Water laboratories that test for volatile organics keep a purge-and-trap concentrator running day and night, and someone has to feed it. They need a benchtop autosampler that holds a long run of samples in their sealed 40 mL vials and keeps them cold. It must pass the concentrator a measured 5 mL portion of each, with a dose of either of two liquid standards, and never open a cap. Hot water must clean whatever the last sample touched.

The instrument stands with its back to a wall. Everyday plumbing work and refilling of standards are done from the front. Condensation, drips and small leaks are normal.

The buyer is an instrument maker who sells to laboratories from a catalogue. This is a premium product: reliability matters more than price. The maker runs a sheet-metal and machining shop and builds 300 a year. Tooling money covers one plain mould and a few cheap dies, and large panels are finished by hand.

| Need | Target or limit |
|---|---|
| Samples | 100 labelled vials, 27 to 28 mm across, 95 mm high, 70 g each when full |
| Sample temperature | 10 °C or less, with coolant at 2 °C and the room at 23 °C |
| Move from vial to vial, without filling or rinsing | 30 s or less |
| Force to pierce a cap | 60 N |
| Misuse | 100 N down on any overhang; 100 N on a handle |
| Rinse water | up to 90 °C |
| Bench space, outside hoses apart | 550 mm wide, 600 mm deep |
| Height, with its own tubes | 900 mm |
| Empty mass | 22 kg or less |
| Electricity | 100 to 240 V; 200 W for heat, motion and control |
| Gas supply | 4.1 to 6.9 bar, 1/8 inch tube |
| Coolant supply | hose of 6.4 mm bore |
| Safety | IEC 61010-1 |

The designer's answer:

### A hundred vials on half a metre of bench

The full load is 100 × 70 g = 7 kg. The vials must stay upright and cold, and each must come under one piercing point.

| Choice | Sized at the limits | Result |
|---|---|---|
| One turning ring | 100 at 30 mm pitch: 955 mm across | Too wide |
| Fixed 10 × 10 rack | Two strokes of 270 mm, with a long bridge moving over the samples | Fits, but needs two long overhung axes |
| Five turning rings, one radial arm | 402 mm tray, 162 mm of reach | Chosen |
| Plumbing behind a side door | Needs free bench beside the instrument | Loses |
| Plumbing in a front drawer | 220 mm of travel | Chosen |

The rings hold 30, 30, 15, 15 and 10 vials on radii from 182 to 62 mm. Pockets are 28.6 mm, which leaves 1.4 mm between rings. A round tray leaves the cabinet's corners free, so the arm's tower stands in the right rear corner and the arm points along the diagonal. The rinse station lies on the same line at radius 224 mm, outside the tray.

### Cold has to cross a moving gap

A turning tray can't carry coolant hoses. A fixed plate with a bonded copper tube therefore cools the tray's aluminium floor through air. At 0.4 mm the gap passes 0.025 × 0.104 / 0.0004 = 6.5 W/K. Each vial stands in a 7 mm deep cup in that floor. I estimate 7 to 12 W/K through the cups and 1.8 W/K coming in from the room, so the vials settle at 8 to 9.5 °C. A 1 mm gap would leave them near 12 °C.

So the gap can't depend on a stack of parts through deck and spindle. Six small stainless bearings sit in the cold plate at radius 167 mm, in beds milled in the set-up that faces the plate. The tray rides on them. The spindle only centres and turns it, through a pin in a radial slot.

Tray and vials weigh about 10 kg, with an inertia near 0.2 kg m². Reaching 45°/s in half a second takes 0.31 N m, and rolling takes 98 N × 0.01 × 0.167 m = 0.16 N m. A 0.45 N m stepper on a 6:1 toothed belt is rated at 1.8 N m at the spindle. The tray always arrives from the same side, which takes up the pin's play.

### A needle that would buckle

The point hangs 229 mm below its holder. A 3.2 mm tube round a 2 mm tube has I = 4.7 mm⁴. Unguided, with its point free to slip sideways, it buckles at no more than π² × 193 000 × 4.7 / (4 × 229²) = 43 N, below the 60 N needed. An acetal guide therefore travels with the mast and ends 12 mm above the caps. Its foot also strips the vial off the rising needle. At the top of the stroke the point rests inside the guide, away from fingers.

The inner tube draws or returns liquid, and the gap between the tubes carries gas. A closed pencil point parts the septum without coring it.

A Tr6x2 screw lifts the needle. At 37% efficiency, 60 N takes 60 × 2 / (2π × 0.37) = 52 N mm from a 100 N mm motor, and the screw holds without a brake. The needle's 86 mm offset puts 5.2 N m on a size 9 rail block that is good for about 18.

### An arm over the samples

Reach uses a belt, since it carries no piercing force: 0.35 N m on 40 mm a turn gives 55 N, rated at 30 N. The mast needs only a few newtons.

The beam is an angle extrusion, open below for the rail. With 100 N on its end, the weakest section is at the driver holes in its leg: 100 N × 269 mm gives about 70 MPa, against 170 MPa or more for 6063-T6. Twist is the weaker side. Piercing at full reach turns the bare angle by 60 × 84 × 242 / (26 000 × 4190) = 0.011 rad, or about 1 mm sideways at the cap. Rail and cover will reduce that. What is left has to be worked out; if the point can miss the septum, the web must be thicker.

### Plumbing that comes out to the user

The drawer holds the regulator, ten bought solenoid valves, the loop, two standard vessels and the heater. The loop is 2.5 m of tube with a 1.59 mm bore, which is 5 mL. Heater and gas manifold stand on plates whose screw centres come 6.5 mm in front of the cabinet's face when the drawer is open.

Nine wires and tubes follow the drawer on two 170 mm links, which open from 20° to 111°. Loose loops would catch on the valves. The needle motor's flat cables roll in a trough under the beam.

Mains stays in the rear bay, behind a splash wall. A divider parts it from the water unions, and holes in the floor let leaks out. The heater runs on 24 V, with a 95 °C cut-out in series.

### What 300 a year allows

| Pieces | Material | Process and what it asks |
|---|---|---|
| Cabinet, drawer, covers, brackets | 5052-H32 sheet | Laser and brake; square bends, pressed-in nuts |
| Tower, beam and mast spines | 6063-T6 | Extruded, sawn, drilled; constant sections |
| Drive and arm blocks, gas manifold | 6061-T6 | Milled or turned |
| Cold plate, tray floor | 6061-T6 | Laser-cut, faced, milled |
| Spindle | 303 stainless | Turned |
| Needle, heater chambers | 316 stainless | Tube or bar, welded |
| Tray plates, rim, skirt | ABS | Routed, or rolled hot and welded |
| Tray hub, guide, rinse cup and well | Acetal | Turned |
| Dosing manifold, vessel caps, standoffs | PPSU | Milled or turned |
| Head cover | ABS | The one mould; no slides, side holes drilled |
| Insulation, drip mat | Foam | Die-cut |

Motors, rails, bearings, slides, valves, supply and fittings are bought.

### Building it and opening it again

The pan takes its walls, supply and controller. The drawer's plumbing is built and leak-tested on a bench. It slides in, and the front with gauge and standard vessels follows. The deck arrives with spindle, belt, motor and tower already fitted. Chiller and finished arm follow. The rear panel goes on once the arm's cables and the drains are connected, and the tray comes last. The tray lifts off after one knob is undone. The controller and the supply's terminals are reached only from the back, so that work means turning the instrument round; the supply's own screws face the drawer.

### Check against the brief

| Target | Verdict |
|---|---|
| 100 vials | Met: pockets are 0.6 mm over the largest vial |
| 5 mL with a standard | To be calibrated: connections add to the loop's 5 mL, and valve time sets the dose |
| Running day and night | Life of lead nut, valves and moving cables to be tested |
| Plumbing from the front | Open: the screws of the base-mounted valves, regulator, dosing manifold and loop clips lie under the drawer, 20 mm over the bench, and must be moved |
| 10 °C | To be tested: estimate 8 to 9.5 °C, a thin margin with an uncovered tray |
| 30 s | Met: lift 3.6 + full turn 8 + reach 2 + slow descent 9.7 = 23.3 s, before ramps |
| 60 N piercing | To be tested: standing torque and rail blocks have margin, but the motor's bearings under this thrust, its torque at speed and the beam's twist are open |
| 100 N on overhang | Beam met, at about 70 MPa; rinse cup missed: 100 N × 41.5 mm gives 195 MPa in its bracket, over the 160 MPa of 5052-H32, so it needs thicker sheet; the deck under the tower, the mast with its guide arm, and the open drawer with its slides and the risk of tipping, to be tested |
| 100 N on handle | To be tested: the pull is a snap-in part |
| 90 °C rinse | To be tested at the needle; the valves it flows through are bought for 95 °C |
| Cleaning all the sample touched | Not met: the rinse misses the waste branch, which needs a water feed, and the line to the concentrator, which needs a rinse step that the laboratory's concentrator can drain |
| Bench space | Met at rest, without the guard: about 510 × 530 mm with the sample line and the needle's tubes, whose sway in use is to be tested; the coolant hoses stand out 90 mm from the cabinet's right side and 50 mm from its back |
| 900 mm height | Metalwork 724 mm; the needle's tubes arch higher, to be tested with the needle up |
| 22 kg | To be checked once the guard's mass is known: budget 17.7 kg, but the pieces add up nearer 19.5 without it, of which cold plate and tray floor are 3.2 |
| Electricity | Open: the loads take 7.7 A × 24 V = 185 W, but a supply of 90% efficiency draws 205 W; if the buyer counts its loss, the heater must pause while motors run |
| Gas, coolant | Met: regulator takes 6.9 bar; tails fit 6.4 mm hose |
| IEC 61010-1 | Not met yet, and the rest to be tested; the only switch that stops the drives is at the back, against the wall, while a fingertip fits into the 12 mm under the needle's guide. Before release, a clear guard must keep hands off tray and arm, with an interlock that cuts the motors' 24 V when it is opened from the front. The model has neither guard nor interlock yet; the guard's size and mass have to be worked out, with about 2.5 kg left under the limit |

design.py (build123d, millimetres) builds the pieces and their assembly, and ends with product, the parts list, where each made piece names the folder of its shop programs. Its other words: bodies: what moves as one, the first standing still; joins: how the copies of a body hold; joints: a tree, each at 0 in the pose drawn; stops: copies that meet at the end of a range; loops: pins that close a linkage; couples: gears, screws, belts and cables; cables: drawn only; order: each copy with the way it comes from, and how far; show: about six seconds of the product at work; carries: the load of its use; yearly: how many are made in a year; spec: the ratings, loads, sizes and flows of such a product; drives: what moves each axis; tools: tool points with their payload; unit: two parts of one bought reducer or screw. Part 1 of 5:

FILE: design.py
"""Purge-and-trap autosampler: a 100-vial carousel, a two-axis needle arm and a plumbing drawer."""

import math
from collections import defaultdict
from functools import cache

from build123d import *


UP, DOWN, RIGHT, LEFT, BACK, FRONT = (0, 0, 1), (0, 0, -1), (1, 0, 0), (-1, 0, 0), (0, 1, 0), (0, -1, 0)
SIDES = (-1, 1)


def sites(way, *points):
    """Places for holes and their screws: on the face, looking out of it."""
    return [Location(Plane(origin=p, z_dir=way)) for p in points]


def deeper(places, depth):
    return [p * Pos(0, 0, -depth) for p in places]


def behind(places, grip):
    """The same holes on the far face of the work."""
    return [p * Pos(0, 0, -grip) * Rot(180, 0, 0) for p in places]


def on(frame, places):
    return [frame * p for p in places]


def polar(radius, angle, *z):
    return (radius * math.cos(math.radians(angle)), radius * math.sin(math.radians(angle)), *z)


def square(pitch, z, x=0, y=0):
    return [(x + i * pitch / 2, y + j * pitch / 2, z) for i in SIDES for j in SIDES]


# ---- Threads and standard faces
PORT = 6.35  # 1/4-28 flat-bottom fluid port
NECK = 20.25  # the root of a cap for a GPI 20-400 neck; the neck's thread, 19.9 across, is drawn out to it
JACK = 2.85  # 4-40 UNC, the thread of a D-sub's screw locks
PITCH = {2.5: 0.45, 3: 0.5, 4: 0.7, 5: 0.8, 6: 1.0, 10: 1.0, JACK: 0.635, PORT: 0.907, NECK: 3.175}
CORE = {2.5: 2.05, 3: 2.5, 4: 3.3, 6: 5.0, 10: 9.0, PORT: 5.45, NECK: 17.75}
CLEAR = {2.5: 2.9, 3: 3.4, 4: 4.5, 6: 6.6}
CLINCH = {3: 4.2, 4: 5.4}
PORT_DEPTH, PORT_THREAD = 7, 5.5
FINE, WIDE = 1.6, 3.2  # tubes of 1/16 and 1/8 inch
PORT_HOLE = {FINE: 1.2, WIDE: 2.4}  # the tube butts on the port's floor round this hole
DOWEL, DOWEL_PRESS, DOWEL_SLIP, DOWEL_PILOT = 3, 2.98, 3.02, 2.8
RIVET_HOLE, TIE_HOLE, TIE_RISE = 4.1, 4.8, 4  # a push-mount cable tie holds its bundle this far off the sheet
MOTOR_PILOT, MOTOR_SHAFT, NEMA17_HOLES, NEMA11_HOLES = 22, 5, 31, 23

# ---- Cabinet
WIDTH, DEPTH, FOOT, DECK, SHEET = 457, 483, 12, 259, 1.5
EDGE_BREAK = 0.2  # on the panels that are too large for the tumbler
SIDE, FACE = WIDTH / 2, -DEPTH / 2
INNER, JAMB, FLOOR, BEND = SIDE - SHEET, FACE + SHEET, FOOT + SHEET, 2 * SHEET
FRONT_W, FRONT_TOP, SEAM = 370, 241, 1
BAY_W, BAY_TOP, JAMB_TOP, PAN_LIP = 336, 236, 254, 36
REAR_Y, PARTITION_Y, PARTITION_TOP, WALL_LIP = 237, 95, 220, 22
EAVE, PANEL_TOP, EAVE_SEAL_T, EAVE_SEAL_W = 12, 256, 2, 6  # the deck turns down outside the rear panel, over a foam seal
STIFF_T, STIFF_FRONT, STIFF_LIP, STIFF_APRON = 3, -73, 25, 38
STIFF_TOP = DECK - SHEET
STIFF_UNDER = STIFF_TOP - STIFF_T
TRAY_Y, ARM_ANGLE, TRAY_ANGLE = -6, 45, 92.6
AXIS = Pos(0, TRAY_Y, 0)
ARM = AXIS * Rot(0, 0, ARM_ANGLE)  # x: radius along the needle's path


def arm(x, y, z):
    return tuple((ARM * Pos(x, y, z)).position)


def both_sides(*spots):
    return [s for k in SIDES for s in sites((k, 0, 0), *[(k * SIDE, y, z) for y, z in spots])]


FEET = sites(DOWN, *[(i * 202, j * 205, FOOT) for i in SIDES for j in SIDES])
PAN_SCREWS = both_sides((-200, 26), (30, 26), (JAMB + 13, 130))
PARTITION_SCREWS = both_sides((PARTITION_Y + 13, 130))
REAR_SIDE_SCREWS = both_sides((REAR_Y - 12, 130))
STIFF_SCREWS = both_sides((-40, 242), (205, 242))
SHELL_SCREWS = PAN_SCREWS + PARTITION_SCREWS + STIFF_SCREWS + REAR_SIDE_SCREWS
REAR_FACE = REAR_Y + SHEET
REAR_SCREWS = sites(BACK, *[(x, REAR_FACE, 26) for x in (-170, 0, 170)])
PARTITION_RIVETS = sites(UP, *[(x, PARTITION_Y - 10, FLOOR + SHEET) for x in (-195, -65, 65, 195)])
TUBE_BUSH, WIRE_BUSH, BUSH_HOLE = (150, 160), (55, 165), 30
PAN_DRAINS = sites(UP, *[(x, y, FLOOR) for x, y in ((135, 180), (205, 140), (0, 40), (0, -150), (-115, 220), (40, 220))])  # a leak runs out under the cabinet

# ---- Rear bay: electrics left of the divider, gas and water right of it
DIVIDER_X, DIVIDER_END, DIVIDER_TOP = 88, 233, 228
DIVIDER_BUSH = sites(RIGHT, (DIVIDER_X + SHEET, 200, 200))[0]
DIVIDER_FOOT_RIVETS = sites(UP, *[(DIVIDER_X + 13, y, FLOOR + SHEET) for y in (125, 215)])
DIVIDER_WALL_RIVETS = sites(BACK, *[(DIVIDER_X + 13, PARTITION_Y + 2 * SHEET, z) for z in (60, 195)])
SUPPLY = Pos(-90, PARTITION_Y + SHEET, 92)
SUPPLY_SIZE, SUPPLY_HOLES = (215, 30, 115), [(i * 75, 0, j * 25) for i in SIDES for j in SIDES]
SUPPLY_SCREWS = [SUPPLY * s for s in deeper(sites(FRONT, *SUPPLY_HOLES), -SHEET)]
TERMINAL_PITCH, TERMINAL_Y, BARRIER_Y = 10, 12, 19
LIVE, NEUTRAL, GROUND, MINUS, PLUS = -4, -3, -2, (-1, 0, 1), (2, 3, 4)  # the supply's terminals from below: the mains leave downward, the 24 V leads upward
MAINS_D, LEAD_D, LEAD_BUNDLE = 3.6, 2.5, 6.1  # each mains core lies in a sleeve of its own
MAINS_TIES = [Pos(-211, 136, FLOOR) * Rot(0, 0, 90), Pos(-160, 152, FLOOR)]
LEAD_TIES = [Location(Plane((x, PARTITION_Y + SHEET, 165), RIGHT, BACK)) for x in (-180, -115)]
RELAY = Pos(45, PARTITION_Y + SHEET, 100)
RELAY_HOLES = sites(BACK, (0, 3, -24), (0, 3, 24))
INLET, FAN = Pos(-175, REAR_FACE, 90), Pos(-60, REAR_Y, 170)
SERIAL, LINK = Pos(45, REAR_FACE, 70), Pos(45, REAR_FACE, 100)  # DE-9 to the computer, DA-15 to the concentrator
D_SUB = {9: 25, 15: 33.3}  # pins: pitch of the jack posts
JACK_POSTS = {pins: sites(BACK, *[(k * pitch / 2, 0, 0) for k in SIDES]) for pins, pitch in D_SUB.items()}
SCREW_LOCKS = [f * s for f, pins in ((SERIAL, 9), (LINK, 15)) for s in JACK_POSTS[pins]]
INLET_CUTOUT, FAN_SIZE, FAN_DEPTH = (28, 48), 60, 15
FAN_HOLES = sites(BACK, *[(i * 25, 0, j * 25) for i in SIDES for j in SIDES])
UNIONS = sites(BACK, *[(x, REAR_FACE, z) for z in (100, 60) for x in (125, 160, 195)])
GAS_UNION, RESERVOIR_UNION, WATER_UNION, WASTE_UNION, CUP_UNION, CONDENSATE_UNION = UNIONS
EARTH, PANEL_EARTH, SHELL_EARTH = (-190, 190), (-205, 66), (170, 80)
EARTH_STUDS = [Pos(*EARTH, FOOT), Location(Plane((PANEL_EARTH[0], REAR_FACE, PANEL_EARTH[1]), DOWN, FRONT)), Location(Plane((-SIDE, *SHELL_EARTH), DOWN, RIGHT))]
LUG_T, LOCK_T, EARTH_NUT_H = 0.8, 0.5, 3.2
EARTH_TIER = SHEET + 2 * LOCK_T + LUG_T + EARTH_NUT_H  # the incoming earth lies alone under the first nut; the four bonds lie over it
BOARD_T, BOARD_LIFT, HEADER_H = 1.6, 10, 7
XH_PITCH, PH_PITCH = 2.5, 2  # JST XH and PH headers
MAIN_BOARD, MAIN_SIZE = Pos(-10, 182, FOOT + BOARD_LIFT), (170, 96)
MAIN_HOLES = sites(UP, *[(i * 80, j * 43, BOARD_T) for i in SIDES for j in SIDES], (10, 43, BOARD_T), (0, -43, BOARD_T))
MAIN_PLUGS = {"power": (-76, -20), "fan": (-76, 10), "carousel motor": (-48, -40), "reach motor": (-16, -40), "needle motor": (16, -40),
              "valves": (54, -40), "relay": (78, -18), "serial": (78, 12), "carousel sense": (-44, 41), "reach sense": (-8, 41), "needle sense": (28, 41),
              "concentrator": (52, 41)}

# ---- Drawer
DRAWER_W, DRAWER_BACK, DRAWER_Z, DRAWER_LIP, DRAWER_TRAVEL = 313, 70, 20, 52, 220
DRAWER_TOP = DRAWER_Z + SHEET
SLIDE_L, SLIDE_T, SLIDE_Y, SLIDE_Z, SLIDE_HOLES, RUNNER_HOLES = 300, 9.5, -85, 36, (-110, 110), (-110, 50)
SLIDES = [Pos(k * (DRAWER_W / 2 + SLIDE_T), SLIDE_Y, SLIDE_Z) * Rot(0, 90 + k * 90, 0) for k in SIDES]
BRACKETS = [Pos(k * (DRAWER_W / 2 + SLIDE_T), SLIDE_Y, FLOOR) * Rot(0, 0, 90 - k * 90) for k in SIDES]
BRACKET_RIVETS = sites(UP, *[(13, y, SHEET) for y in (-130, 0, 130)])
BRACKET_SCREWS = sites(RIGHT, *[(SHEET, y, SLIDE_Z - FLOOR) for y in SLIDE_HOLES])
DRAWER_SCREWS = [s for k in SIDES for s in sites((-k, 0, 0), *[(k * (DRAWER_W / 2 - SHEET), SLIDE_Y + y, SLIDE_Z) for y in RUNNER_HOLES])]
NICHE_X, NICHE_Z, NICHE_DEPTH, NICHE_CORNER, NICHE_FLANGE = (25, 147), (56, 218), 50, 18, 14
NICHE_BACK = FACE + NICHE_DEPTH
GAUGE, LAMP, PULL, OUTLET = (sites(FRONT, (x, FACE, z))[0] for x, z in ((-52, 202), (-1, 222), (-33, 125), (159, 206)))
GAUGE_D, GAUGE_DEPTH, PULL_CUTOUT, LAMP_CUTOUT = 41, 24, (87, 29), (9, 6)
THUMB_SCREWS = sites(FRONT, *[(k * 177, FACE, 125) for k in SIDES])
RETAINER_HOLE, RETAINER_H, THUMB_TURNS = 5.5, 7, 6
GUSSET_Z, GUSSET_FOOT, GUSSET_FLANGE = (120, 150), -110, 20
TRAY_STUDS = sites(FRONT, *[(x, FACE, 32) for x in (-130, 18, 130)], (-144, FACE, sum(GUSSET_Z) / 2))
TIE_L, TIE_SCREW = 8, sites(RIGHT, (DRAWER_W / 2, -205, sum(GUSSET_Z) / 2))  # ties the niche to the board wall
NICHE_STUDS = sites(FRONT, *[(x, FACE, z) for x in (45, 127) for z in (NICHE_Z[0] - 9.5, NICHE_Z[1] + 9.5)])
VESSEL_X, VESSEL_Y, VESSEL_D, VESSEL_H, CAP_Z, CAP_D, CAP_H, NECK_DEPTH, CLIP_Z = (64, 108), -217, 24, 78, 142, 31, 18, 9.5, 124
SEAL_D, SEAL_BORE, SEAL_T, SEAL_SQUEEZE, UNDERCUT = 22, 14, 2, 0.4, 3
NECK_THREAD = NECK_DEPTH - UNDERCUT
VESSELS = [Pos(x, VESSEL_Y, CAP_Z) for x in VESSEL_X]
CAP_PORTS = sites(UP, polar(5.5, 55, CAP_H), polar(5.5, 235, CAP_H))
CLIP_SCREWS = sites(FRONT, *[(x, NICHE_BACK - 0.6, CLIP_Z) for x in VESSEL_X])
NICHE_WAY_Z = 200
NICHE_WAYS = sites(FRONT, *[(x, NICHE_BACK, NICHE_WAY_Z) for x in VESSEL_X])
NICHE_VENTS = sites(FRONT, *[(sum(NICHE_X) / 2 + 5 * k, NICHE_BACK, NICHE_Z[0] + 7) for k in (-1, 0, 1)])
REGULATOR = Pos(-15, -150, DRAWER_TOP)
LOOP, LOOP_R, LOOP_Z = Pos(-30, -50, DRAWER_TOP), 50, 75
LOOP_POSTS = [LOOP * Rot(0, 0, a) * Pos(LOOP_R, 0, 0) for a in (0, 180)]
SAMPLE_VALVES = [Pos(70, -60, DRAWER_TOP) * Rot(0, 0, 180), Pos(-30, -85, DRAWER_TOP)]
RINSE_VALVE, DRAIN_VALVE = Pos(-115, -60, DRAWER_TOP) * Rot(0, 0, -90), Pos(-105, -160, DRAWER_TOP)
BASE_HOLES, VALVE_PORT_Z = [(-8, 0, 0), (8, 0, 0)], 40
OPEN, SHUT, COMMON = 0, 180, 90  # where the ports of a three-port valve look: normally open, normally shut, common
VALVE_PORTS = [sites(polar(1, a, 0), polar(16, a, VALVE_PORT_Z))[0] for a in (OPEN, SHUT, COMMON)]
REGULATOR_PORTS = [sites((k, 0, 0), (18 * k, 0, 20))[0] for k in SIDES]
DOSING, DOSING_SIZE, DOSING_PORTS, DOSING_LEG = Pos(70, -135, DRAWER_TOP), (34, 24, 16.5), (-5.5, 5.5), 0.8
FOOT_T, FOOT_SCREW_Y, HEAD_WAY = 2, -28, 9  # heater and gas manifold stand on plates, screwed from above where the open drawer is out of the cabinet
GAS, GAS_SIZE, GAS_PORTS = Pos(65, 42, DRAWER_TOP + FOOT_T), (80, 24, 20), (-30, -10, 10, 30)
GALLERY_Z, MANIFOLD_FEET = 8, [(-12, -8, 0), (12, 8, 0)]
GAS_TAPS, GAS_TAP_TUBES = sites(FRONT, *[(x, -GAS_SIZE[1] / 2, GALLERY_Z) for x in (0, 15, 30)]), (WIDE, FINE, FINE)  # regulator, gauge, reservoir
HEATER_LIFT, HEATER_SIZE, CHAMBER_X, CHAMBER_D, CHAMBER_L = 25, (70, 36, 60), 17, 25, 62
HEATER = Pos(-100, 30, DRAWER_TOP + FOOT_T + HEATER_LIFT)
HEATER_FEET, HEATER_WELL_Y, HEATER_WELL = [(0, -12, 0), (0, 12, 0)], 10, 42
HEATER_SET_SCREWS = [s for k in SIDES for s in sites((k, 0, 0), (k * HEATER_SIZE[0] / 2, 0, 30))]
TAB_T = 0.8  # cartridge and cut-out lie in thermal paste, and one screw holds their tabs
CARTRIDGE_SCREW = sites(UP, (0, 0, HEATER_SIZE[2] + 2 * TAB_T))
JACKET_T, JACKET_RINGS = 20, 4
VALVE_SIZE, BOARD_WALL_END, BOARD_WALL_TOP = (130, 76), -20, 146
VALVE_BOARD = Location(Plane((DRAWER_W / 2 - BOARD_LIFT, -95, 102), FRONT, LEFT))
VALVE_HOLES = sites(UP, *[(i * 60, j * 33, BOARD_T) for i in SIDES for j in SIDES])
SHIELD_LIFT, SHIELD_T = 20, 2
VALVE_PLUGS = {"controller": (-59, 0), "thermistor": (59, -10), "lamp": (59, 10),
               **{f"valve {n + 1}": (-40 + 20 * (n % 5), 31 if n < 5 else -31) for n in range(10)}}
VALVE_SCREWS = [f * s for f in (REGULATOR, *SAMPLE_VALVES, RINSE_VALVE, DRAIN_VALVE) for s in deeper(sites(DOWN, *BASE_HOLES), -SHEET)]
DOSING_SCREWS, GAS_SCREWS = (on(f, deeper(sites(DOWN, *MANIFOLD_FEET), -grip)) for f, grip in ((DOSING, SHEET), (GAS, FOOT_T)))
POST_SCREWS = [f * sites(DOWN, (0, 0, -SHEET))[0] for f in LOOP_POSTS]
HEATER_SCREWS = [HEATER * s for s in deeper(sites(DOWN, *HEATER_FEET), -HEATER_LIFT - FOOT_T)]
HEATER_FOOT_SCREWS, GAS_FOOT_SCREWS = (sites(UP, *[(x, FOOT_SCREW_Y, DRAWER_TOP + FOOT_T) for x in xs]) for xs in ((-135, -95), (52, 78)))
FOOT_PLATE_SCREWS = HEATER_FOOT_SCREWS + GAS_FOOT_SCREWS

# ---- Cable arm: two links fold between the partition and a post on the drawer, and all nine lines are tied to them
CABLE_ARM_X, WALL_PIVOT_Y, POST_PIVOT_Y, SHELF_Z = -15, 66, 6, 158
LINK_L, LINK_W, LINK_T, LINK_TIES, END_TIE, BUNDLE, ELBOW_LOOP = 170, 18, 2, (50, 100), 37, 10.2, 20
PIVOT_D, PIVOT_HOLE, PIVOT_WASHER, PIVOT_PLAY = 5, 5.3, 1, 0.1
LINK_RISE, LINK_FOLD = PIVOT_WASHER + LINK_T, math.degrees(math.asin((WALL_PIVOT_Y - POST_PIVOT_Y) / 2 / LINK_L))
WALL_PIVOT, POST_PIVOT = Pos(CABLE_ARM_X, WALL_PIVOT_Y, SHELF_Z), Pos(CABLE_ARM_X, POST_PIVOT_Y, SHELF_Z + LINK_RISE)
REAR_LINK, FRONT_LINK = WALL_PIVOT * Pos(0, 0, PIVOT_WASHER) * Rot(0, 0, 180 + LINK_FOLD), POST_PIVOT * Pos(0, 0, PIVOT_WASHER) * Rot(0, 0, 180 - LINK_FOLD)
ELBOW = REAR_LINK * Pos(LINK_L, 0, LINK_T)
PIVOTS = [WALL_PIVOT, ELBOW, POST_PIVOT]
ARM_TIES = [WALL_PIVOT * Pos(END_TIE, 0, 0) * Rot(0, 0, 180), *[REAR_LINK * Pos(x, 0, LINK_T) for x in LINK_TIES],
            *[FRONT_LINK * Pos(x, 0, LINK_T) * Rot(0, 0, 180) for x in LINK_TIES[::-1]], POST_PIVOT * Pos(END_TIE, 0, 0)]  # x the way the lines run
SHELF_X, SHELF_LEG, POST_Y, POST_LIP = (-30, 34), 28, 25, 14
SHELF_RIVETS = sites(FRONT, *[(x, PARTITION_Y - SHEET, SHELF_Z + 18) for x in (-18, 22)])
POST_RIVETS = sites(DOWN, *[(x, POST_Y - 13, DRAWER_Z) for x in (-16, 20)])

# ---- Carousel drive
HOUSING = AXIS * Pos(0, 0, STIFF_TOP)
BEARING_ID, BEARING_OD, BEARING_W, BEARING_Z = 15, 32, 9, (-4, 27)  # 6002
HOUSING_H, HOUSING_PILOT, HOUSING_FLANGE = 40, 40, 6
CIRCLIP_D, CIRCLIP_GROOVE = 33.7, 1.5  # DIN 472, 32
HOUSING_SCREWS = sites(UP, *[polar(29, 45 + 90 * k, HOUSING_FLANGE) for k in range(4)])
COLLAR_Z = STIFF_TOP + BEARING_Z[1] + BEARING_W
SPINDLE = AXIS * Pos(0, 0, COLLAR_Z) * Rot(0, 0, TRAY_ANGLE)
SPINDLE_L, COLLAR_H, NOSE_D, HUB_H, HUB_FLANGE, HUB_SPIGOT = 70, 6.5, 14, 26, 8, 30
HUB = SPINDLE * Pos(0, 0, COLLAR_H)
DRIVE_PIN_R, PIN_HOLE, KNOB_STUD, KNOB_THREAD = 20.5, 3.98, 20, 9
CROSS_PIN_Z, CROSS_PIN_L, CROSS_HOLE = 11.5, 28, 4.1  # an ISO 8750 coiled pin of 4 takes holes of 4 to 4.12
BELT_PITCH, WHEEL_TEETH, PINION_TEETH, BELT_CENTRES, BELT_W, BELT_Z = 3, 96, 16, 148, 9, 237  # HTD 3M, 474 long
WHEEL_R, PINION_R = (n * BELT_PITCH / 2 / math.pi - 0.38 for n in (WHEEL_TEETH, PINION_TEETH))
WHEEL = AXIS * Pos(0, 0, BELT_Z - 1.5) * Rot(0, 0, TRAY_ANGLE)
CODE_R, CODE_SLOTS = 59, 30
CODE_SCREWS = sites(DOWN, *[polar(24, 60 + 120 * k, -SHEET) for k in range(3)])
MOTOR_POST, MOTOR_PLATE_T = 25, 3
DRIVE = AXIS * Pos(0, BELT_CENTRES, STIFF_TOP - MOTOR_POST - MOTOR_PLATE_T)
MOTOR_POSTS = sites(DOWN, *[(i * 32, j * 20, 0) for i in SIDES for j in SIDES])
DRIVE_SCREWS = sites(UP, *square(NEMA17_HOLES, MOTOR_PLATE_T))
SENSOR_HOLES, SENSOR_FOOT, SENSOR_DROP = (-9.5, 9.5), 2.5, 3
SENSOR_SCREWS = sites(UP, *[(x, 0, SENSOR_FOOT) for x in SENSOR_HOLES])
WIRE_LIFT, WIRE_CLIPS = 3, [Location(Plane((-115, y, STIFF_UNDER), FRONT, DOWN)) for y in (120, 50, -25)]  # for the sensor's lead
TRAY_SENSOR = Location(Plane((0, STIFF_FRONT + STIFF_T, BELT_Z - 2.25), UP, BACK))

# ---- Chiller
RIM_R, RIM_T, RIM_H, RIM_NOTCH_ANGLE = 205, 2, 50, 219
FOAM_T, MAT_T, CHILLER_R, CHILLER_T, HOUSING_WAY = 10, 5, 186, 5.5, 76
CHILLER = AXIS * Pos(0, 0, DECK + HEATER_LIFT)
CHILLER_SCREWS = sites(UP, *[(i * 100, j * 45, CHILLER_T) for i in SIDES for j in SIDES])
# The tray rides on six rollers sunk in the chiller plate, so that this one piece sets the gap between them
TRAY_GAP, ROLLER_R, ROLLER_D, ROLLER_W, AXLE_D, AXLE_L = 0.4, 167, 7, 3, 3, 12  # 683, stainless and sealed
ROLLER_ANGLES, AXLE_Z = [ARM_ANGLE + 30 + 60 * k for k in range(6)], CHILLER_T + TRAY_GAP - ROLLER_D / 2
ROLLERS = [sites(polar(1, a, 0), polar(ROLLER_R, a, AXLE_Z))[0] for a in ROLLER_ANGLES]
ROLLER_WINDOW, AXLE_BED = (ROLLER_D + 2.5, ROLLER_W + 1), (AXLE_L + AXLE_D, AXLE_D + 0.05)
COIL_D, COIL_WALL, COIL_R, COIL_BEND, COIL_LEG_X, COIL_END, COIL_Z = 6, 0.8, 150, 20, 12, 218, 1.2
# The hose tails are screwed into the wall of a block on the deck; its trough takes their drips through the rim to the drip mat
TAIL_BLOCK, TAIL_BLOCK_HALF, TAIL_BLOCK_END = AXIS * Pos(0, 0, DECK), 45, 246
TAIL_Z, TAIL_HEX, TAIL_WALL, TAIL_BARB = HEATER_LIFT + COIL_Z, 2, 8, 18
GUTTER_Z, GUTTER_HALF, KERB_T, KERB_H, TAIL_NOTCH = FOAM_T + MAT_T + 1, 30, 3, 4, 44
TAIL_BLOCK_SCREWS = sites(UP, *[(k * 39, 226, GUTTER_Z) for k in SIDES])  # they bear on ABS, so they go in dry, with a nylon patch, at 0.3 N m
HOSE_TAILS = [TAIL_BLOCK * s for s in sites(BACK, *[(k * COIL_LEG_X, COIL_END, TAIL_Z) for k in SIDES])]
HOSE_ENDS, HOSE_D, HOSE_SQUEEZE, HOSE_PITCH, HOSE_CLIP_H = deeper(HOSE_TAILS, -TAIL_HEX - TAIL_WALL - 1), 11, 0.8, 20, 13
CHILLER_DRAIN = (110, 132)

# ---- Tray
TRAY = CHILLER * Pos(0, 0, CHILLER_T + TRAY_GAP) * Rot(0, 0, TRAY_ANGLE)
TRAY_R, TRAY_H, SKIRT_T, POCKET_D, POCKET_CHAMFER, WELL_D = 201, 68, 2, 28.6, 0.5, 86
RINGS = ((182, 30, 0), (152, 30, 0), (122, 15, 0), (92, 15, 0), (62, 10, 12))  # radius, pockets, first angle
POCKETS = [polar(ring, first + 360 * k / count) for ring, count, first in RINGS for k in range(count)]
TRAY_FLOOR_T, POST_H, MIDDLE_T, TOP_T = 9, 30, 8, 6
CUP_DEPTH, CUP_DRAIN = 7, 4  # each vial's foot stands in a cup of the aluminium floor
MIDDLE_Z, TOP_Z, DISC_R = TRAY_FLOOR_T + POST_H, TRAY_H - TOP_T, TRAY_R - SKIRT_T
TRAY_POSTS = [polar(128, 12 + 72 * k) for k in range(5)]
LEAD_IN, LEAD_IN_ANGLE = 1.5, 60  # into the middle plate's pockets
PILLARS = [polar(radius, first + 72 * k) for radius, first in ((50, 30), (167, 6)) for k in range(5)]  # they clock the top to the middle plate
PILLAR_D, PILLAR_H, PILLAR_HOLE, PILLAR_SPIGOT = 8, TOP_Z - MIDDLE_Z - MIDDLE_T, 5, 3.5
TRAY_HUB_HOLES = [polar(33, 45 + 90 * k) for k in range(4)]
HUB_FLOAT, SLEEVE_D, SLEEVE_H = 1, 10, 12  # the drive hub only centres and turns the tray; the knob seats on the spindle by a sleeve, and leaves it free to ride
HUB_RECESS, HUB_SEAT = 56, COLLAR_Z + COLLAR_H + HUB_FLANGE + HUB_FLOAT - TRAY.position.Z - TRAY_FLOOR_T
PIN_SLOT, PIN_SLOT_DEPTH = (6, 4.1), 8.5  # radial, so that the drive pin doesn't bind against the spigot when the tray's hub shrinks in the cold
SKIRT_ANGLES = [half + 18 + 48 * k for half in (0, 180) for k in range(3)]
SKIRT_SCREWS = [sites(polar(1, a, 0), polar(TRAY_R, a, MIDDLE_Z + MIDDLE_T / 2))[0] for a in SKIRT_ANGLES]

# ---- Tower and beam: x along the needle's path, y across it, z from the spine's underside
BEAM_Z = 481
BEAM, TOWER, TOWER_H = ARM * Pos(0, 0, BEAM_Z), ARM * Pos(0, 0, DECK), BEAM_Z - DECK
TOWER_X, TOWER_Y, TOWER_REAR, TOWER_WALL = 208, (27.5, 82), 337, 3  # the rear face lies at x + y = TOWER_REAR
TOWER_PORTS = [(213, 32.5), (213, 77), (287, 32.5), (267, 62.5)]
TOWER_NOTCH_Y, TOWER_NOTCH_H, DECK_WAY, SPINE_WAY = (42, 71), 29, (245, 50), (273, 43)
HOSE_CLIP = Location(Plane((163, TRAY_Y + TOWER_REAR / math.sqrt(2), 350), RIGHT, BACK))  # on the tower's rear face
BEAM_END, BEAM_Y, BEAM_BOTTOM, COVER_T, SLOT_X, SLOT_Z, COVER_REAR = -101, (24, 86), -30, 1, -72, -12, 251
WEB_T, LEG_T, SPINE_END = 6, 3, -98
BEAM_TOP = WEB_T + COVER_T
END_SCREWS = sites(LEFT, (BEAM_END, 33, -4), (BEAM_END, 77, -4))
PLUG = sites(LEFT, (BEAM_END, 53, -5))[0]
BEAM_COVER_SCREWS = sites(BACK, (-40, BEAM_Y[1], -12), (130, BEAM_Y[1], -12))
END_BLOCK_SCREWS = sites(UP, (-80, 37, WEB_T), (-83.5, 77.5, WEB_T))
REACH, NEEDLE_R, MAST_X = RINGS[0][0] + 42 - RINGS[-1][0], RINGS[0][0] + 42, 138
RAIL_Y, BLOCK_X = 40, 128
MGN12 = dict(width=12, height=8, length=220, pitch=25, holes=9, grip=3.5, block=(45.4, 27, 13), gap=3, pattern=(20, 20), thread=3.5)
MGN9 = dict(width=9, height=6.5, length=195, pitch=20, holes=10, grip=3, block=(40, 20, 10), gap=2, pattern=(16, 15), thread=3)
REACH_RAIL, REACH_BLOCK = (Pos(x, RAIL_Y, 0) * Rot(180, 0, 0) for x in (44, BLOCK_X))
CARRIAGE_X, CARRIAGE_Y, CARRIAGE_Z = (96, 204), (22, 54.5), (-27, -13)
BELT_Y, IDLER_X, REACH_MOTOR_X, GT2_R, GT2_T, GT2_Z, GT2_W = 62, -71, 239, 6.1, 1.4, -11.5, 6  # 20 teeth, 40 a turn
REACH_MOTOR = Pos(REACH_MOTOR_X, BELT_Y, WEB_T) * Rot(180, 0, 0)
REACH_MOTOR_SCREWS = sites(DOWN, *square(NEMA17_HOLES, 0, REACH_MOTOR_X, BELT_Y))
SLIDER_T, SLIDER_LOCK_X, CLAMP_X, CLAMP_T, CLAMP_SQUEEZE, RIB_TOP = 4, -55, (153, 173), 5, 0.35, -4
CLAMP_SCREWS = sites(BACK, *[(x, CARRIAGE_Y[1] + CLAMP_T, -17) for x in (157, 169)])
TROUGH_X, TROUGH_Y, TROUGH_Z = (-55, 192), (60.5, TOWER_Y[1]), (-29, -8)  # carries the flat cables' rolling loop
TROUGH_SCREWS = sites(FRONT, *[(x, TROUGH_Y[1] - SHEET, -17.5) for x in (-25, 85)])
CABLE_CLIPS, CABLE_LIFT = [Location(Plane((110, TROUGH_Y[1] - SHEET, -20), RIGHT, FRONT)), Location(Plane((MAST_X, RAIL_Y, CARRIAGE_Z[0]), BACK, DOWN))], 4
REACH_SENSOR = Location(Plane((196, 41, -SENSOR_DROP), BACK, DOWN))
HEAD_Y, HEAD_ENDS, HEAD_Z, HEAD_DRAFT, HEAD_WALL = (24, 88), (244, 348), (-23, 69), 2, 2  # the ends lie at x + y = HEAD_ENDS
HEAD_SCREWS = sites(FRONT, (297, HEAD_Y[0], -12)) + sites(BACK, (200, HEAD_Y[1], -12))
HEAD_VENTS = sites((-1, -1, 0), *[(HEAD_ENDS[0] - 68, 68, z) for z in (43, 54)])
RINSE_TOP, RINSE_L, RINSE_D, RINSE_FLANGE, RINSE_SHEET = 391, 109, 16, 10, 2
RINSE_BORE, RINSE_DEPTH, WEIR_D, WEIR_BORE, WEIR_H, WEIR_FLOOR, WEIR_BLEED = 13, 100, 12, 8.5, 93, 11, 0.5
RINSE = ARM * Pos(NEEDLE_R, 0, RINSE_TOP - RINSE_FLANGE)
RINSE_SCREWS = sites(DOWN, (0, -11.5, -RINSE_SHEET), (0, 11.5, -RINSE_SHEET))
RINSE_BRACKET_SCREWS = sites(FRONT, *[(12, TOWER_Y[0] - RINSE_SHEET, z) for z in (-18, -34)])

# ---- Mast: origin in the middle of its foot
MAST_Z, MAST_W, MAST_H, CAP_LIP, CAP_CHAMFER = 455, 38, 269, 3, 1
MAST, HALF = ARM * Pos(MAST_X, 0, MAST_Z), MAST_W / 2
MAST_WEB, MAST_LEG, MAST_LEG_Y = 5, 3, 5
WEB_Y, NEEDLE_X, STROKE = HALF - MAST_WEB, NEEDLE_R - MAST_X, 145
MAST_COVER_SCREWS = sites(LEFT, *[(-HALF, 10.5, 17 + 115 * k) for k in range(3)])
MAST_SCREWS, MAST_DOWELS = (sites(FRONT, *[(k * x, WEB_Y, 7) for k in SIDES]) for x in (6, 13))  # the joint's faces are masked from the coat
SCREW_Y, MOUNT_Z, MOUNT_T, PLUG_Z, SCREW_BUSH = -2.5, 54, 7, 257.5, 7
MOUNT_SCREWS = sites(BACK, *[(x, HALF, MOUNT_Z + 4) for x in (-5, 5)])
MAST_PLATE_T, MAST_PLATE_H = 2, 38
CAP_SCREWS = sites(BACK, *[(x, HALF + MAST_PLATE_T, PLUG_Z + 4.5) for x in (-8, 8)])
LIFT_MOTOR = Pos(0, SCREW_Y, MOUNT_Z)
LIFT_MOTOR_SCREWS = sites(UP, *square(NEMA11_HOLES, MOUNT_Z + 3.5, 0, SCREW_Y))
LIFT_RAIL, LIFT_BLOCK = (Location(Plane((0, WEB_Y, z), UP, FRONT)) for z in (159.5, 84))
LIFT_SENSOR = Pos(0, -13.7, PLUG_Z - SENSOR_DROP) * Rot(180, 0, 0)
LEAD_SCREW_D = 6  # Tr6x2
SLED_Y, SLED_Z, ARM_Z, ARM_T, SLED_EDGE = (-9.5, 4), (71, 104), (79, 91), 8, 2
NUT_SCREWS = sites(UP, *[(x, SCREW_Y, SLED_Z[1] + 3.5) for x in (-8, 8)])
NEEDLE = Pos(NEEDLE_X, 0, ARM_Z[0])
NEEDLE_HUB_H, LAP_T = ARM_Z[1] - ARM_Z[0], 5
NEEDLE_SCREW, *NEEDLE_DOWELS = sites(FRONT, *[(x, -ARM_T / 2 - LAP_T, NEEDLE_HUB_H / 2) for x in (-20.5, -26.5, -14.5)])
HUB_TOP, GAS_PORT_Y, INNER_D, OUTER_D, INNER_L, OUTER_L, INNER_SEAT, OUTER_SEAT = 25, -12, 2, 3.2, 240, 173, 16, 4
NEEDLE_WALL, EYE_D, POINT_L, POINT_SPIGOT, HEAD_SOCKET, HEAD_SPIGOT = 0.5, 0.8, 5, 1.5, 4, 3
SWAGE = (OUTER_D - INNER_D) / 2 - NEEDLE_WALL
NEEDLE_PORTS = sites(UP, (0, 0, HUB_TOP)) + sites(FRONT, (0, GAS_PORT_Y, 6))
GUIDE_ARM_T, HOLDER_T, HOLDER_R, GUIDE_D = 3, 6, 14, 11
GUIDE_BORE, GUIDE_LAND, GUIDE_RELIEF, GUIDE_MOUTH, HOLDER_SLOT = OUTER_D + 0.5, 15, 6, 7, 1.6
HOLDER = Pos(NEEDLE_X, 0, -14)
HOLDER_SCREWS = sites(BACK, *[(x, HALF + GUIDE_ARM_T, HOLDER_T / 2) for x in (-8, 8)])


def rail_holes(rail, *picks):
    first = -(rail["holes"] - 1) * rail["pitch"] / 2
    return sites(UP, *[(first + k * rail["pitch"], 0, rail["grip"]) for k in picks or range(rail["holes"])])


def block_holes(rail, rise=0):
    along, across = rail["pattern"]
    return sites(UP, *[(i * along / 2, j * across / 2, rail["block"][2] + rise) for i in SIDES for j in SIDES])


REACH_RAIL_SCREWS = on(REACH_RAIL, rail_holes(MGN12, 0, 2, 4, 6, 8))
LIFT_RAIL_SCREWS = on(LIFT_RAIL, rail_holes(MGN9, 0, 2, 4, 6, 9))
CARRIAGE_SCREWS = on(REACH_BLOCK, block_holes(MGN12, 9))
SLED_SCREWS = on(LIFT_BLOCK, block_holes(MGN9, SLED_Y[1] - SLED_Y[0]))
TOWER_FOOT_SCREWS = sites(DOWN, *[(x, y, STIFF_UNDER - DECK) for x, y in TOWER_PORTS])
TOWER_TOP_SCREWS = sites(UP, *[(x, y, WEB_T) for x, y in TOWER_PORTS])
SPINE_ORIGIN = Pos(MAST_X, 0, MAST_Z - BEAM_Z)  # the mast, seen from the beam


# ---- Features
def outline(*corners):
    """A sketch through corners (u, v) or (u, v, radius)."""
    area = sum(a[0] * b[1] - b[0] * a[1] for a, b in zip(corners, corners[1:] + corners[:1]))
    with BuildSketch() as shape:
        Polygon(*[c[:2] for c in (corners if area > 0 else corners[::-1])], align=None)
        for u, v, radius in (c for c in corners if len(c) == 3):
            fillet(shape.vertices().sort_by_distance((u, v, 0))[0], radius)
    return shape.sketch


def rectangle(us, vs, *radius):
    return outline((us[0], vs[0], *radius), (us[1], vs[0], *radius), (us[1], vs[1], *radius), (us[0], vs[1], *radius))


def strip(points, t, radius=None):
    """The section of a sheet bent square: one skin runs through the points, and the metal lies on its left."""
    radius, points = radius or t, [Vector(p) for p in points]
    ways = [(b - a).normalized() for a, b in zip(points, points[1:])]
    lefts = [Vector(-w.Y, w.X) * t for w in ways]
    near, far = [tuple(points[0])[:2]], [tuple(points[0] + lefts[0])[:2]]
    for k, p in enumerate(points[1:-1]):
        outside = ways[k].cross(ways[k + 1]).Z > 0
        near.append((p.X, p.Y, radius + t * outside))
        far.append((*tuple(p + lefts[k] + lefts[k + 1])[:2], radius + t * (not outside)))
    return outline(*near, tuple(points[-1])[:2], tuple(points[-1] + lefts[-1])[:2], *far[::-1])


def prism(axis, sketch, start, end, mode=Mode.ADD):
    """Extrudes a sketch drawn in (y, z), (x, z) or (x, y) along the third axis."""
    plane, way = {"x": (Plane.YZ.offset(start), RIGHT), "y": (Plane.XZ.offset(-start), BACK), "z": (Plane.XY.offset(start), UP)}[axis]
    extrude(plane * sketch, amount=end - start, dir=way, mode=mode)


def slab(xs, ys, zs, mode=Mode.ADD):
    with Locations((min(xs), min(ys), min(zs))):
        Box(*(abs(b - a) for a, b in (xs, ys, zs)), align=Align.MIN, mode=mode)


def span(size, middle=0):
    return (middle - size / 2, middle + size / 2)


def rod(d, z0, z1, x=0, y=0, mode=Mode.ADD):
    with Locations((x, y, (z0 + z1) / 2)):
        Cylinder(d / 2, abs(z1 - z0), mode=mode)


def turned(*profile, mode=Mode.ADD):
    """Revolves a profile of (radius, z) corners about the z axis."""
    revolve(Plane.XZ * outline(*profile), Axis.Z, mode=mode)


def boss(places, d, height):
    with Locations(*places):
        Cylinder(d / 2, height, align=(Align.CENTER, Align.CENTER, Align.MIN))


def drill(places, d, depth, point=False):
    with Locations(*places):
        Cylinder(d / 2, depth, align=(Align.CENTER, Align.CENTER, Align.MAX), mode=Mode.SUBTRACT)
    if point:
        with Locations(*behind(places, depth)):
            Cone(d / 2, 0, d / 2 / math.tan(math.radians(70)), align=(Align.CENTER, Align.CENTER, Align.MIN), mode=Mode.SUBTRACT)


def tap(places, d, depth):
    """A blind thread, drilled three pitches deeper."""
    drill(places, d, depth)
    drill(places, CORE[d], depth + 3 * PITCH[d], point=True)


def port(places):
    drill(places, PORT, PORT_THREAD)
    drill(places, CORE[PORT], PORT_DEPTH)


def tube_port(places, tube, depth):
    port(places)
    drill(places, PORT_HOLE[tube], depth)


def lead_in(places, d, mouth):
    """A cone from the mouth's diameter down to the hole's."""
    with Locations(*behind(places, 0)):
        Cone(mouth / 2, d / 2, (mouth - d) / 2 / math.tan(math.radians(LEAD_IN_ANGLE / 2)), align=(Align.CENTER, Align.CENTER, Align.MIN), mode=Mode.SUBTRACT)


def countersink(places, d, depth):
    """For an ISO 10642 head."""
    drill(places, CLEAR[d], depth)
    with Locations(*behind(places, 0)):
        Cone(1.12 * d, d / 2, 0.62 * d, align=(Align.CENTER, Align.CENTER, Align.MIN), mode=Mode.SUBTRACT)


def window(place, size, *radius, depth=SHEET):
    """A cut-out in a wall that faces front or back."""
    x, y, z = place.position
    prism("y", rectangle(span(size[0], x), span(size[1], z), *radius), y - depth, y + depth, Mode.SUBTRACT)


def break_edges(panel, width):
    """Chamfers a panel's cut edges on both skins, along its outline and round its vents and openings, but not behind a corner seam or a bezel."""
    if not width:
        return
    meeting = defaultdict(list)
    for face in panel.faces():
        for edge in face.edges():
            meeting[edge].append(face)
    skins = [f for f in panel.faces() if 2 * f.area / f.outer_wire().length > SHEET]
    mouths = [e for f in skins for w in f.inner_wires() if len(w.edges()) > 4 for e in w.edges()]
    burrs = []
    for edge in (e for f in skins for e in f.outer_wire().edges().filter_by(GeomType.LINE) if e.length > 10):
        corner = edge @ 0
        one, other = (f.normal_at(corner) for f in meeting[edge])
        in_seam = panel.is_inside(edge @ 0.5 + (one + other) / 2)
        if one.get_angle(other) > 45 and not in_seam:
            burrs.append(Solid.extrude(Face(Wire.make_polygon([corner, corner - one * width, corner - other * width])), edge @ 1 - corner))
    if mouths:
        chamfer(mouths, width)
    add(burrs, mode=Mode.SUBTRACT)


# ---- Cabinet
def make_shell(edge=EDGE_BREAK):
    with BuildPart() as shell:
        prism("y", strip([(SIDE, FOOT), (SIDE, DECK), (-SIDE, DECK), (-SIDE, FOOT)], SHEET), FACE + BEND, -FACE - BEND)
        prism("x", strip([(-FACE, DECK - EAVE), (-FACE, DECK), (-FACE - 20, DECK)], SHEET), BEND - SIDE, SIDE - BEND)
        prism("x", strip([(FACE + 20, DECK), (FACE, DECK), (FACE, FOOT)], SHEET), BEND - SIDE, SIDE - BEND)
        slab(span(WIDTH), (FACE, JAMB), (FOOT, DECK - BEND))
        for k in SIDES:
            slab((k * INNER, k * SIDE), (JAMB + 0.2, -FACE), (FOOT, DECK - BEND))
        slab(span(FRONT_W + 2 * SEAM), (FACE, JAMB), (FOOT, FRONT_TOP + SEAM), Mode.SUBTRACT)
        drill(SHELL_SCREWS, CLEAR[4], SHEET)
        rod(HOUSING_WAY, STIFF_TOP, DECK, y=TRAY_Y, mode=Mode.SUBTRACT)
        deck_holes(CLEAR[4])
        drill(behind(EARTH_STUDS[2:], 0), 4, SHEET)
        break_edges(shell.part, edge)
    return shell.part


def deck_holes(chiller_hole):
    """The holes that go through both the deck and its stiffener."""
    top, depth = lambda *spots: sites(UP, *[(x, y, DECK) for x, y, *_ in spots]), SHEET + STIFF_T
    drill(top(*[s.position for s in on(CHILLER, CHILLER_SCREWS) + on(TAIL_BLOCK, TAIL_BLOCK_SCREWS)]), chiller_hole, depth)
    drill(top(*[arm(x, y, 0) for x, y in TOWER_PORTS]), CLEAR[4], depth)
    drill(top(arm(*DECK_WAY, 0)), BUSH_HOLE, depth)
    drill(top(arm(NEEDLE_R, 0, 0), (AXIS * Pos(*CHILLER_DRAIN)).position), 8, depth)


def make_base_pan():
    edge = INNER - BEND
    with BuildPart() as pan:
        prism("y", strip([(-INNER, PAN_LIP), (-INNER, FOOT), (INNER, FOOT), (INNER, PAN_LIP)], SHEET), JAMB + BEND, REAR_Y - BEND)
        prism("x", strip([(JAMB, JAMB_TOP), (JAMB, FOOT), (REAR_Y, FOOT), (REAR_Y, PAN_LIP)], SHEET), -edge, edge)
        prism("z", strip([(-INNER, JAMB + WALL_LIP), (-INNER, JAMB), (INNER, JAMB), (INNER, JAMB + WALL_LIP)], SHEET), PAN_LIP + 4, 228)
        slab(span(BAY_W), (JAMB, JAMB + BEND), (FOOT, BAY_TOP), Mode.SUBTRACT)
        drill(PAN_SCREWS + REAR_SCREWS + THUMB_SCREWS, CLINCH[4], 2 * SHEET)
        drill(FEET, CLINCH[4], SHEET)
        drill(PARTITION_RIVETS + DIVIDER_FOOT_RIVETS + [b * r for b in BRACKETS for r in BRACKET_RIVETS], RIVET_HOLE, 2 * SHEET)
        drill(PAN_DRAINS, 8, SHEET)
        drill(MAINS_TIES, TIE_HOLE, SHEET)
        drill(on(MAIN_BOARD, MAIN_HOLES), CLINCH[3], BOARD_T + BOARD_LIFT)
        drill(behind(EARTH_STUDS[:1], 0), 4, SHEET)
    return pan.part


def make_rear_panel(edge=EDGE_BREAK):
    with BuildPart() as panel:
        prism("z", strip([(INNER, REAR_Y - WALL_LIP), (INNER, REAR_FACE), (-INNER, REAR_FACE), (-INNER, REAR_Y - WALL_LIP)], SHEET), PAN_LIP + EAVE + 2, 228)  # room to drop from under the eave
        slab(span(2 * (INNER - BEND)), (REAR_Y, REAR_FACE), (FLOOR, PANEL_TOP))
        drill(REAR_SIDE_SCREWS, CLINCH[4], 2 * SHEET)
        drill(REAR_SCREWS + deeper(on(FAN, FAN_HOLES), -SHEET), CLEAR[4], SHEET)
        drill(SCREW_LOCKS, 3.1, SHEET)
        drill(UNIONS, 10.2, SHEET)
        drill(behind(EARTH_STUDS[1:2], 0), 4, SHEET)
        window(INLET, INLET_CUTOUT)
        for socket, pins in ((SERIAL, 9), (LINK, 15)):
            window(socket, (D_SUB[pins] - 6, 11), 2)
        for k in range(-3, 4):
            window(FAN * Pos(0, 0, 7 * k), (52 if abs(k) < 3 else 34, 4), 1.5)
            window(FAN * Pos(-100, 0, 7 * k), (60, 4), 1.5)
        break_edges(panel.part, edge)
    return panel.part


def make_partition():
    face, edge = PARTITION_Y + SHEET, INNER - BEND
    with BuildPart() as wall:
        prism("z", strip([(-INNER, face + WALL_LIP), (-INNER, PARTITION_Y), (INNER, PARTITION_Y), (INNER, face + WALL_LIP)], SHEET), PAN_LIP + 4, PARTITION_TOP)
        prism("x", strip([(PARTITION_Y - 18, FLOOR), (face, FLOOR), (face, PARTITION_TOP)], SHEET), -edge, edge)
        drill(PARTITION_SCREWS, CLINCH[4], 2 * SHEET)
        drill(PARTITION_RIVETS + deeper(DIVIDER_WALL_RIVETS + SHELF_RIVETS, SHEET), RIVET_HOLE, SHEET)
        drill(LEAD_TIES, TIE_HOLE, SHEET)
        drill(SUPPLY_SCREWS, CLEAR[4], SHEET)
        drill(deeper(on(RELAY, RELAY_HOLES), 3), CLINCH[4], SHEET)
        drill(sites(BACK, *[(x, face, z) for x, z in (TUBE_BUSH, WIRE_BUSH)]), BUSH_HOLE, SHEET)
    return wall.part


def make_bay_divider():
    face, toe = PARTITION_Y + SHEET, DIVIDER_X + WALL_LIP
    with BuildPart() as wall:
        prism("z", strip([(DIVIDER_X, DIVIDER_END), (DIVIDER_X, face), (toe, face)], SHEET), FLOOR + 2 * BEND, PARTITION_TOP)
        prism("y", strip([(DIVIDER_X, DIVIDER_TOP), (DIVIDER_X, FLOOR), (toe, FLOOR)], SHEET), face + 2 * BEND, DIVIDER_END)
        drill(DIVIDER_FOOT_RIVETS + DIVIDER_WALL_RIVETS, RIVET_HOLE, SHEET)
        drill([DIVIDER_BUSH], BUSH_HOLE, SHEET)
    return wall.part


def make_deck_stiffener():
    low, rear, bend = STIFF_TOP - STIFF_LIP, REAR_Y - 0.5, 2 * STIFF_T
    with BuildPart() as plate:
        prism("y", strip([(INNER, low), (INNER, STIFF_TOP), (-INNER, STIFF_TOP), (-INNER, low)], STIFF_T), STIFF_FRONT + bend, rear - bend)
        prism("x", strip([(rear, low), (rear, STIFF_TOP), (STIFF_FRONT, STIFF_TOP), (STIFF_FRONT, STIFF_TOP - STIFF_APRON)], STIFF_T), bend - INNER, INNER - bend)
        drill(STIFF_SCREWS, CLINCH[4], SHEET + STIFF_T)
        drill([HOUSING], HOUSING_PILOT + 0.3, STIFF_T)
        drill(deeper(on(HOUSING, HOUSING_SCREWS), HOUSING_FLANGE), CLINCH[4], STIFF_T)
        drill(on(DRIVE, MOTOR_POSTS), 7.1, MOTOR_POST + MOTOR_PLATE_T)
        drill(on(TRAY_SENSOR, SENSOR_SCREWS), CLEAR[3], SENSOR_FOOT + STIFF_T)
        deck_holes(CLINCH[4])
    return plate.part

def make_slide_bracket():
    with BuildPart() as bracket:
        prism("y", strip([(0, DRAWER_LIP - FLOOR), (0, 0), (21, 0)], SHEET), *span(SLIDE_L - 10))
        drill(BRACKET_RIVETS, RIVET_HOLE, SHEET)
        drill(BRACKET_SCREWS, CLEAR[4], SHEET)
    return bracket.part


# ---- Drawer
def make_drawer_tray():
    half, front, (low, top) = DRAWER_W / 2, JAMB + BEND, GUSSET_Z
    with BuildPart() as tray:
        prism("y", strip([(-half, DRAWER_LIP), (-half, DRAWER_Z), (half, DRAWER_Z), (half, DRAWER_LIP)], SHEET), JAMB + BEND, DRAWER_BACK - BEND)
        prism("x", strip([(JAMB, 39), (JAMB, DRAWER_Z), (DRAWER_BACK, DRAWER_Z), (DRAWER_BACK, 39)], SHEET), BEND - half, half - BEND)
        prism("x", outline((front, DRAWER_LIP), (BOARD_WALL_END, DRAWER_LIP), (BOARD_WALL_END, BOARD_WALL_TOP, 4), (front, BOARD_WALL_TOP, 4)), half - SHEET, half)
        prism("x", outline((front + 2, DRAWER_LIP), (GUSSET_FOOT, DRAWER_LIP), (front + 20, top, 4), (front + 2, top)), -half, SHEET - half)
        prism("z", strip([(-half, front + 2), (-half, JAMB), (GUSSET_FLANGE - half, JAMB)], SHEET), low, top)
        drill(DRAWER_SCREWS + POST_SCREWS, CLEAR[4], SHEET)
        drill(VALVE_SCREWS + DOSING_SCREWS + TIE_SCREW, CLEAR[3], SHEET)
        drill(deeper(HEATER_SCREWS + GAS_SCREWS, -SHEET), HEAD_WAY, SHEET)
        drill(deeper(FOOT_PLATE_SCREWS, FOOT_T), CLINCH[4], SHEET)
        drill(POST_RIVETS, RIVET_HOLE, SHEET)
        drill(TRAY_STUDS, CLEAR[3], 2 * SHEET)
        drill(on(VALVE_BOARD, VALVE_HOLES), CLINCH[3], BOARD_T + BOARD_LIFT)
    return tray.part


def make_drawer_front(edge=EDGE_BREAK):
    (left, right), (low, high), cut = NICHE_X, NICHE_Z, NICHE_CORNER
    with BuildPart() as front:
        prism("y", rectangle(span(FRONT_W), (FOOT, FRONT_TOP), 2), FACE, JAMB)
        prism("y", outline((left, low), (right, low), (right, high - cut), (right - cut, high), (left + cut, high), (left, high - cut)), FACE, JAMB, Mode.SUBTRACT)
        window(PULL, PULL_CUTOUT)
        window(LAMP, LAMP_CUTOUT)
        drill([GAUGE], GAUGE_D + 0.4, SHEET)
        drill([OUTLET], 5.2, SHEET)
        drill(THUMB_SCREWS, RETAINER_HOLE, SHEET)
        drill(TRAY_STUDS + NICHE_STUDS, 3, SHEET)
        break_edges(front.part, edge)
    return front.part


def make_vessel_niche():
    (left, right), (low, high), back = NICHE_X, NICHE_Z, NICHE_BACK
    with BuildPart() as niche:
        prism("x", strip([(JAMB + SHEET, high + NICHE_FLANGE), (JAMB + SHEET, high + SHEET), (back + SHEET, high + SHEET), (back + SHEET, low - SHEET), (JAMB + SHEET, low - SHEET), (JAMB + SHEET, low - NICHE_FLANGE)][::-1], SHEET), left + SHEET, right - SHEET)
        prism("z", strip([(left, JAMB), (left, back), (right, back), (right, JAMB)], SHEET), low + SHEET, high - SHEET)
        drill(NICHE_STUDS, CLEAR[3], 2 * SHEET)
        drill(deeper(CLIP_SCREWS, 0.6) + deeper(TIE_SCREW, TIE_L), CLINCH[3], SHEET)
        drill(NICHE_WAYS, 8, SHEET)
        drill(NICHE_VENTS, 2.5, SHEET)
    return niche.part


def foot_plate(screws, unit_screws, thread):
    """From its two screws at the front to those of the unit that stands on it."""
    xs, ys = zip(*[tuple(p.position)[:2] for p in screws + unit_screws])
    with BuildPart() as plate:
        prism("z", rectangle((min(xs) - 8, max(xs) + 8), (min(ys) - 8, max(ys) + 8), 3), DRAWER_TOP, DRAWER_TOP + FOOT_T)
        drill(screws, CLEAR[4], FOOT_T)
        drill(unit_screws, CLEAR[thread], FOOT_T)
    return plate.part


def make_heater_plate():
    return foot_plate(HEATER_FOOT_SCREWS, HEATER_SCREWS, 4)


def make_manifold_plate():
    return foot_plate(GAS_FOOT_SCREWS, GAS_SCREWS, 3)


def make_link_shelf():
    with BuildPart() as shelf:
        prism("x", strip([(WALL_PIVOT_Y - 12, SHELF_Z - SHEET), (PARTITION_Y, SHELF_Z - SHEET), (PARTITION_Y, SHELF_Z + SHELF_LEG)], SHEET), *SHELF_X)
        drill(SHELF_RIVETS, RIVET_HOLE, SHEET)
        drill([WALL_PIVOT], CLINCH[3], SHEET)
        drill(ARM_TIES[:1], TIE_HOLE, SHEET)
    return shelf.part


def make_link_post():
    (left, right), top = SHELF_X, POST_PIVOT.position.Z
    with BuildPart() as post:
        prism("x", strip([(POST_Y - 21, DRAWER_TOP), (POST_Y, DRAWER_TOP), (POST_Y, top), (POST_PIVOT_Y - 12, top)], SHEET), left, right)
        prism("z", strip([(right + BEND, POST_Y - POST_LIP), (right + BEND, POST_Y), (left - BEND, POST_Y), (left - BEND, POST_Y - POST_LIP)], SHEET), DRAWER_TOP + 2 * BEND, top - 2 * BEND)
        drill(deeper(POST_RIVETS, SHEET), RIVET_HOLE, SHEET)
        drill([POST_PIVOT], CLINCH[3], SHEET)
        drill(ARM_TIES[-1:], TIE_HOLE, SHEET)
    return post.part


def cable_link(elbow_hole):
    with BuildPart() as link:
        with BuildSketch():
            with Locations((LINK_L / 2, 0)):
                SlotCenterToCenter(LINK_L, LINK_W)
        extrude(amount=LINK_T)
        drill(sites(UP, (0, 0, LINK_T)), PIVOT_HOLE, LINK_T)
        drill(sites(UP, (LINK_L, 0, LINK_T)), elbow_hole, LINK_T)
        drill(sites(UP, *[(x, 0, LINK_T) for x in LINK_TIES]), TIE_HOLE, LINK_T)
    return link.part


def make_rear_link():
    return cable_link(CLINCH[3])


def make_front_link():
    return cable_link(PIVOT_HOLE)


def make_gauge_clamp():
    reach, top = GAUGE_D / 2 + 5, -GAUGE_DEPTH - 1
    with BuildPart() as clamp:
        prism("y", strip([(-reach, -SHEET), (-reach, top - SHEET), (reach, top - SHEET), (reach, -SHEET)], SHEET), *span(20))
        rod(10.5, top - SHEET, top, mode=Mode.SUBTRACT)
    return clamp.part
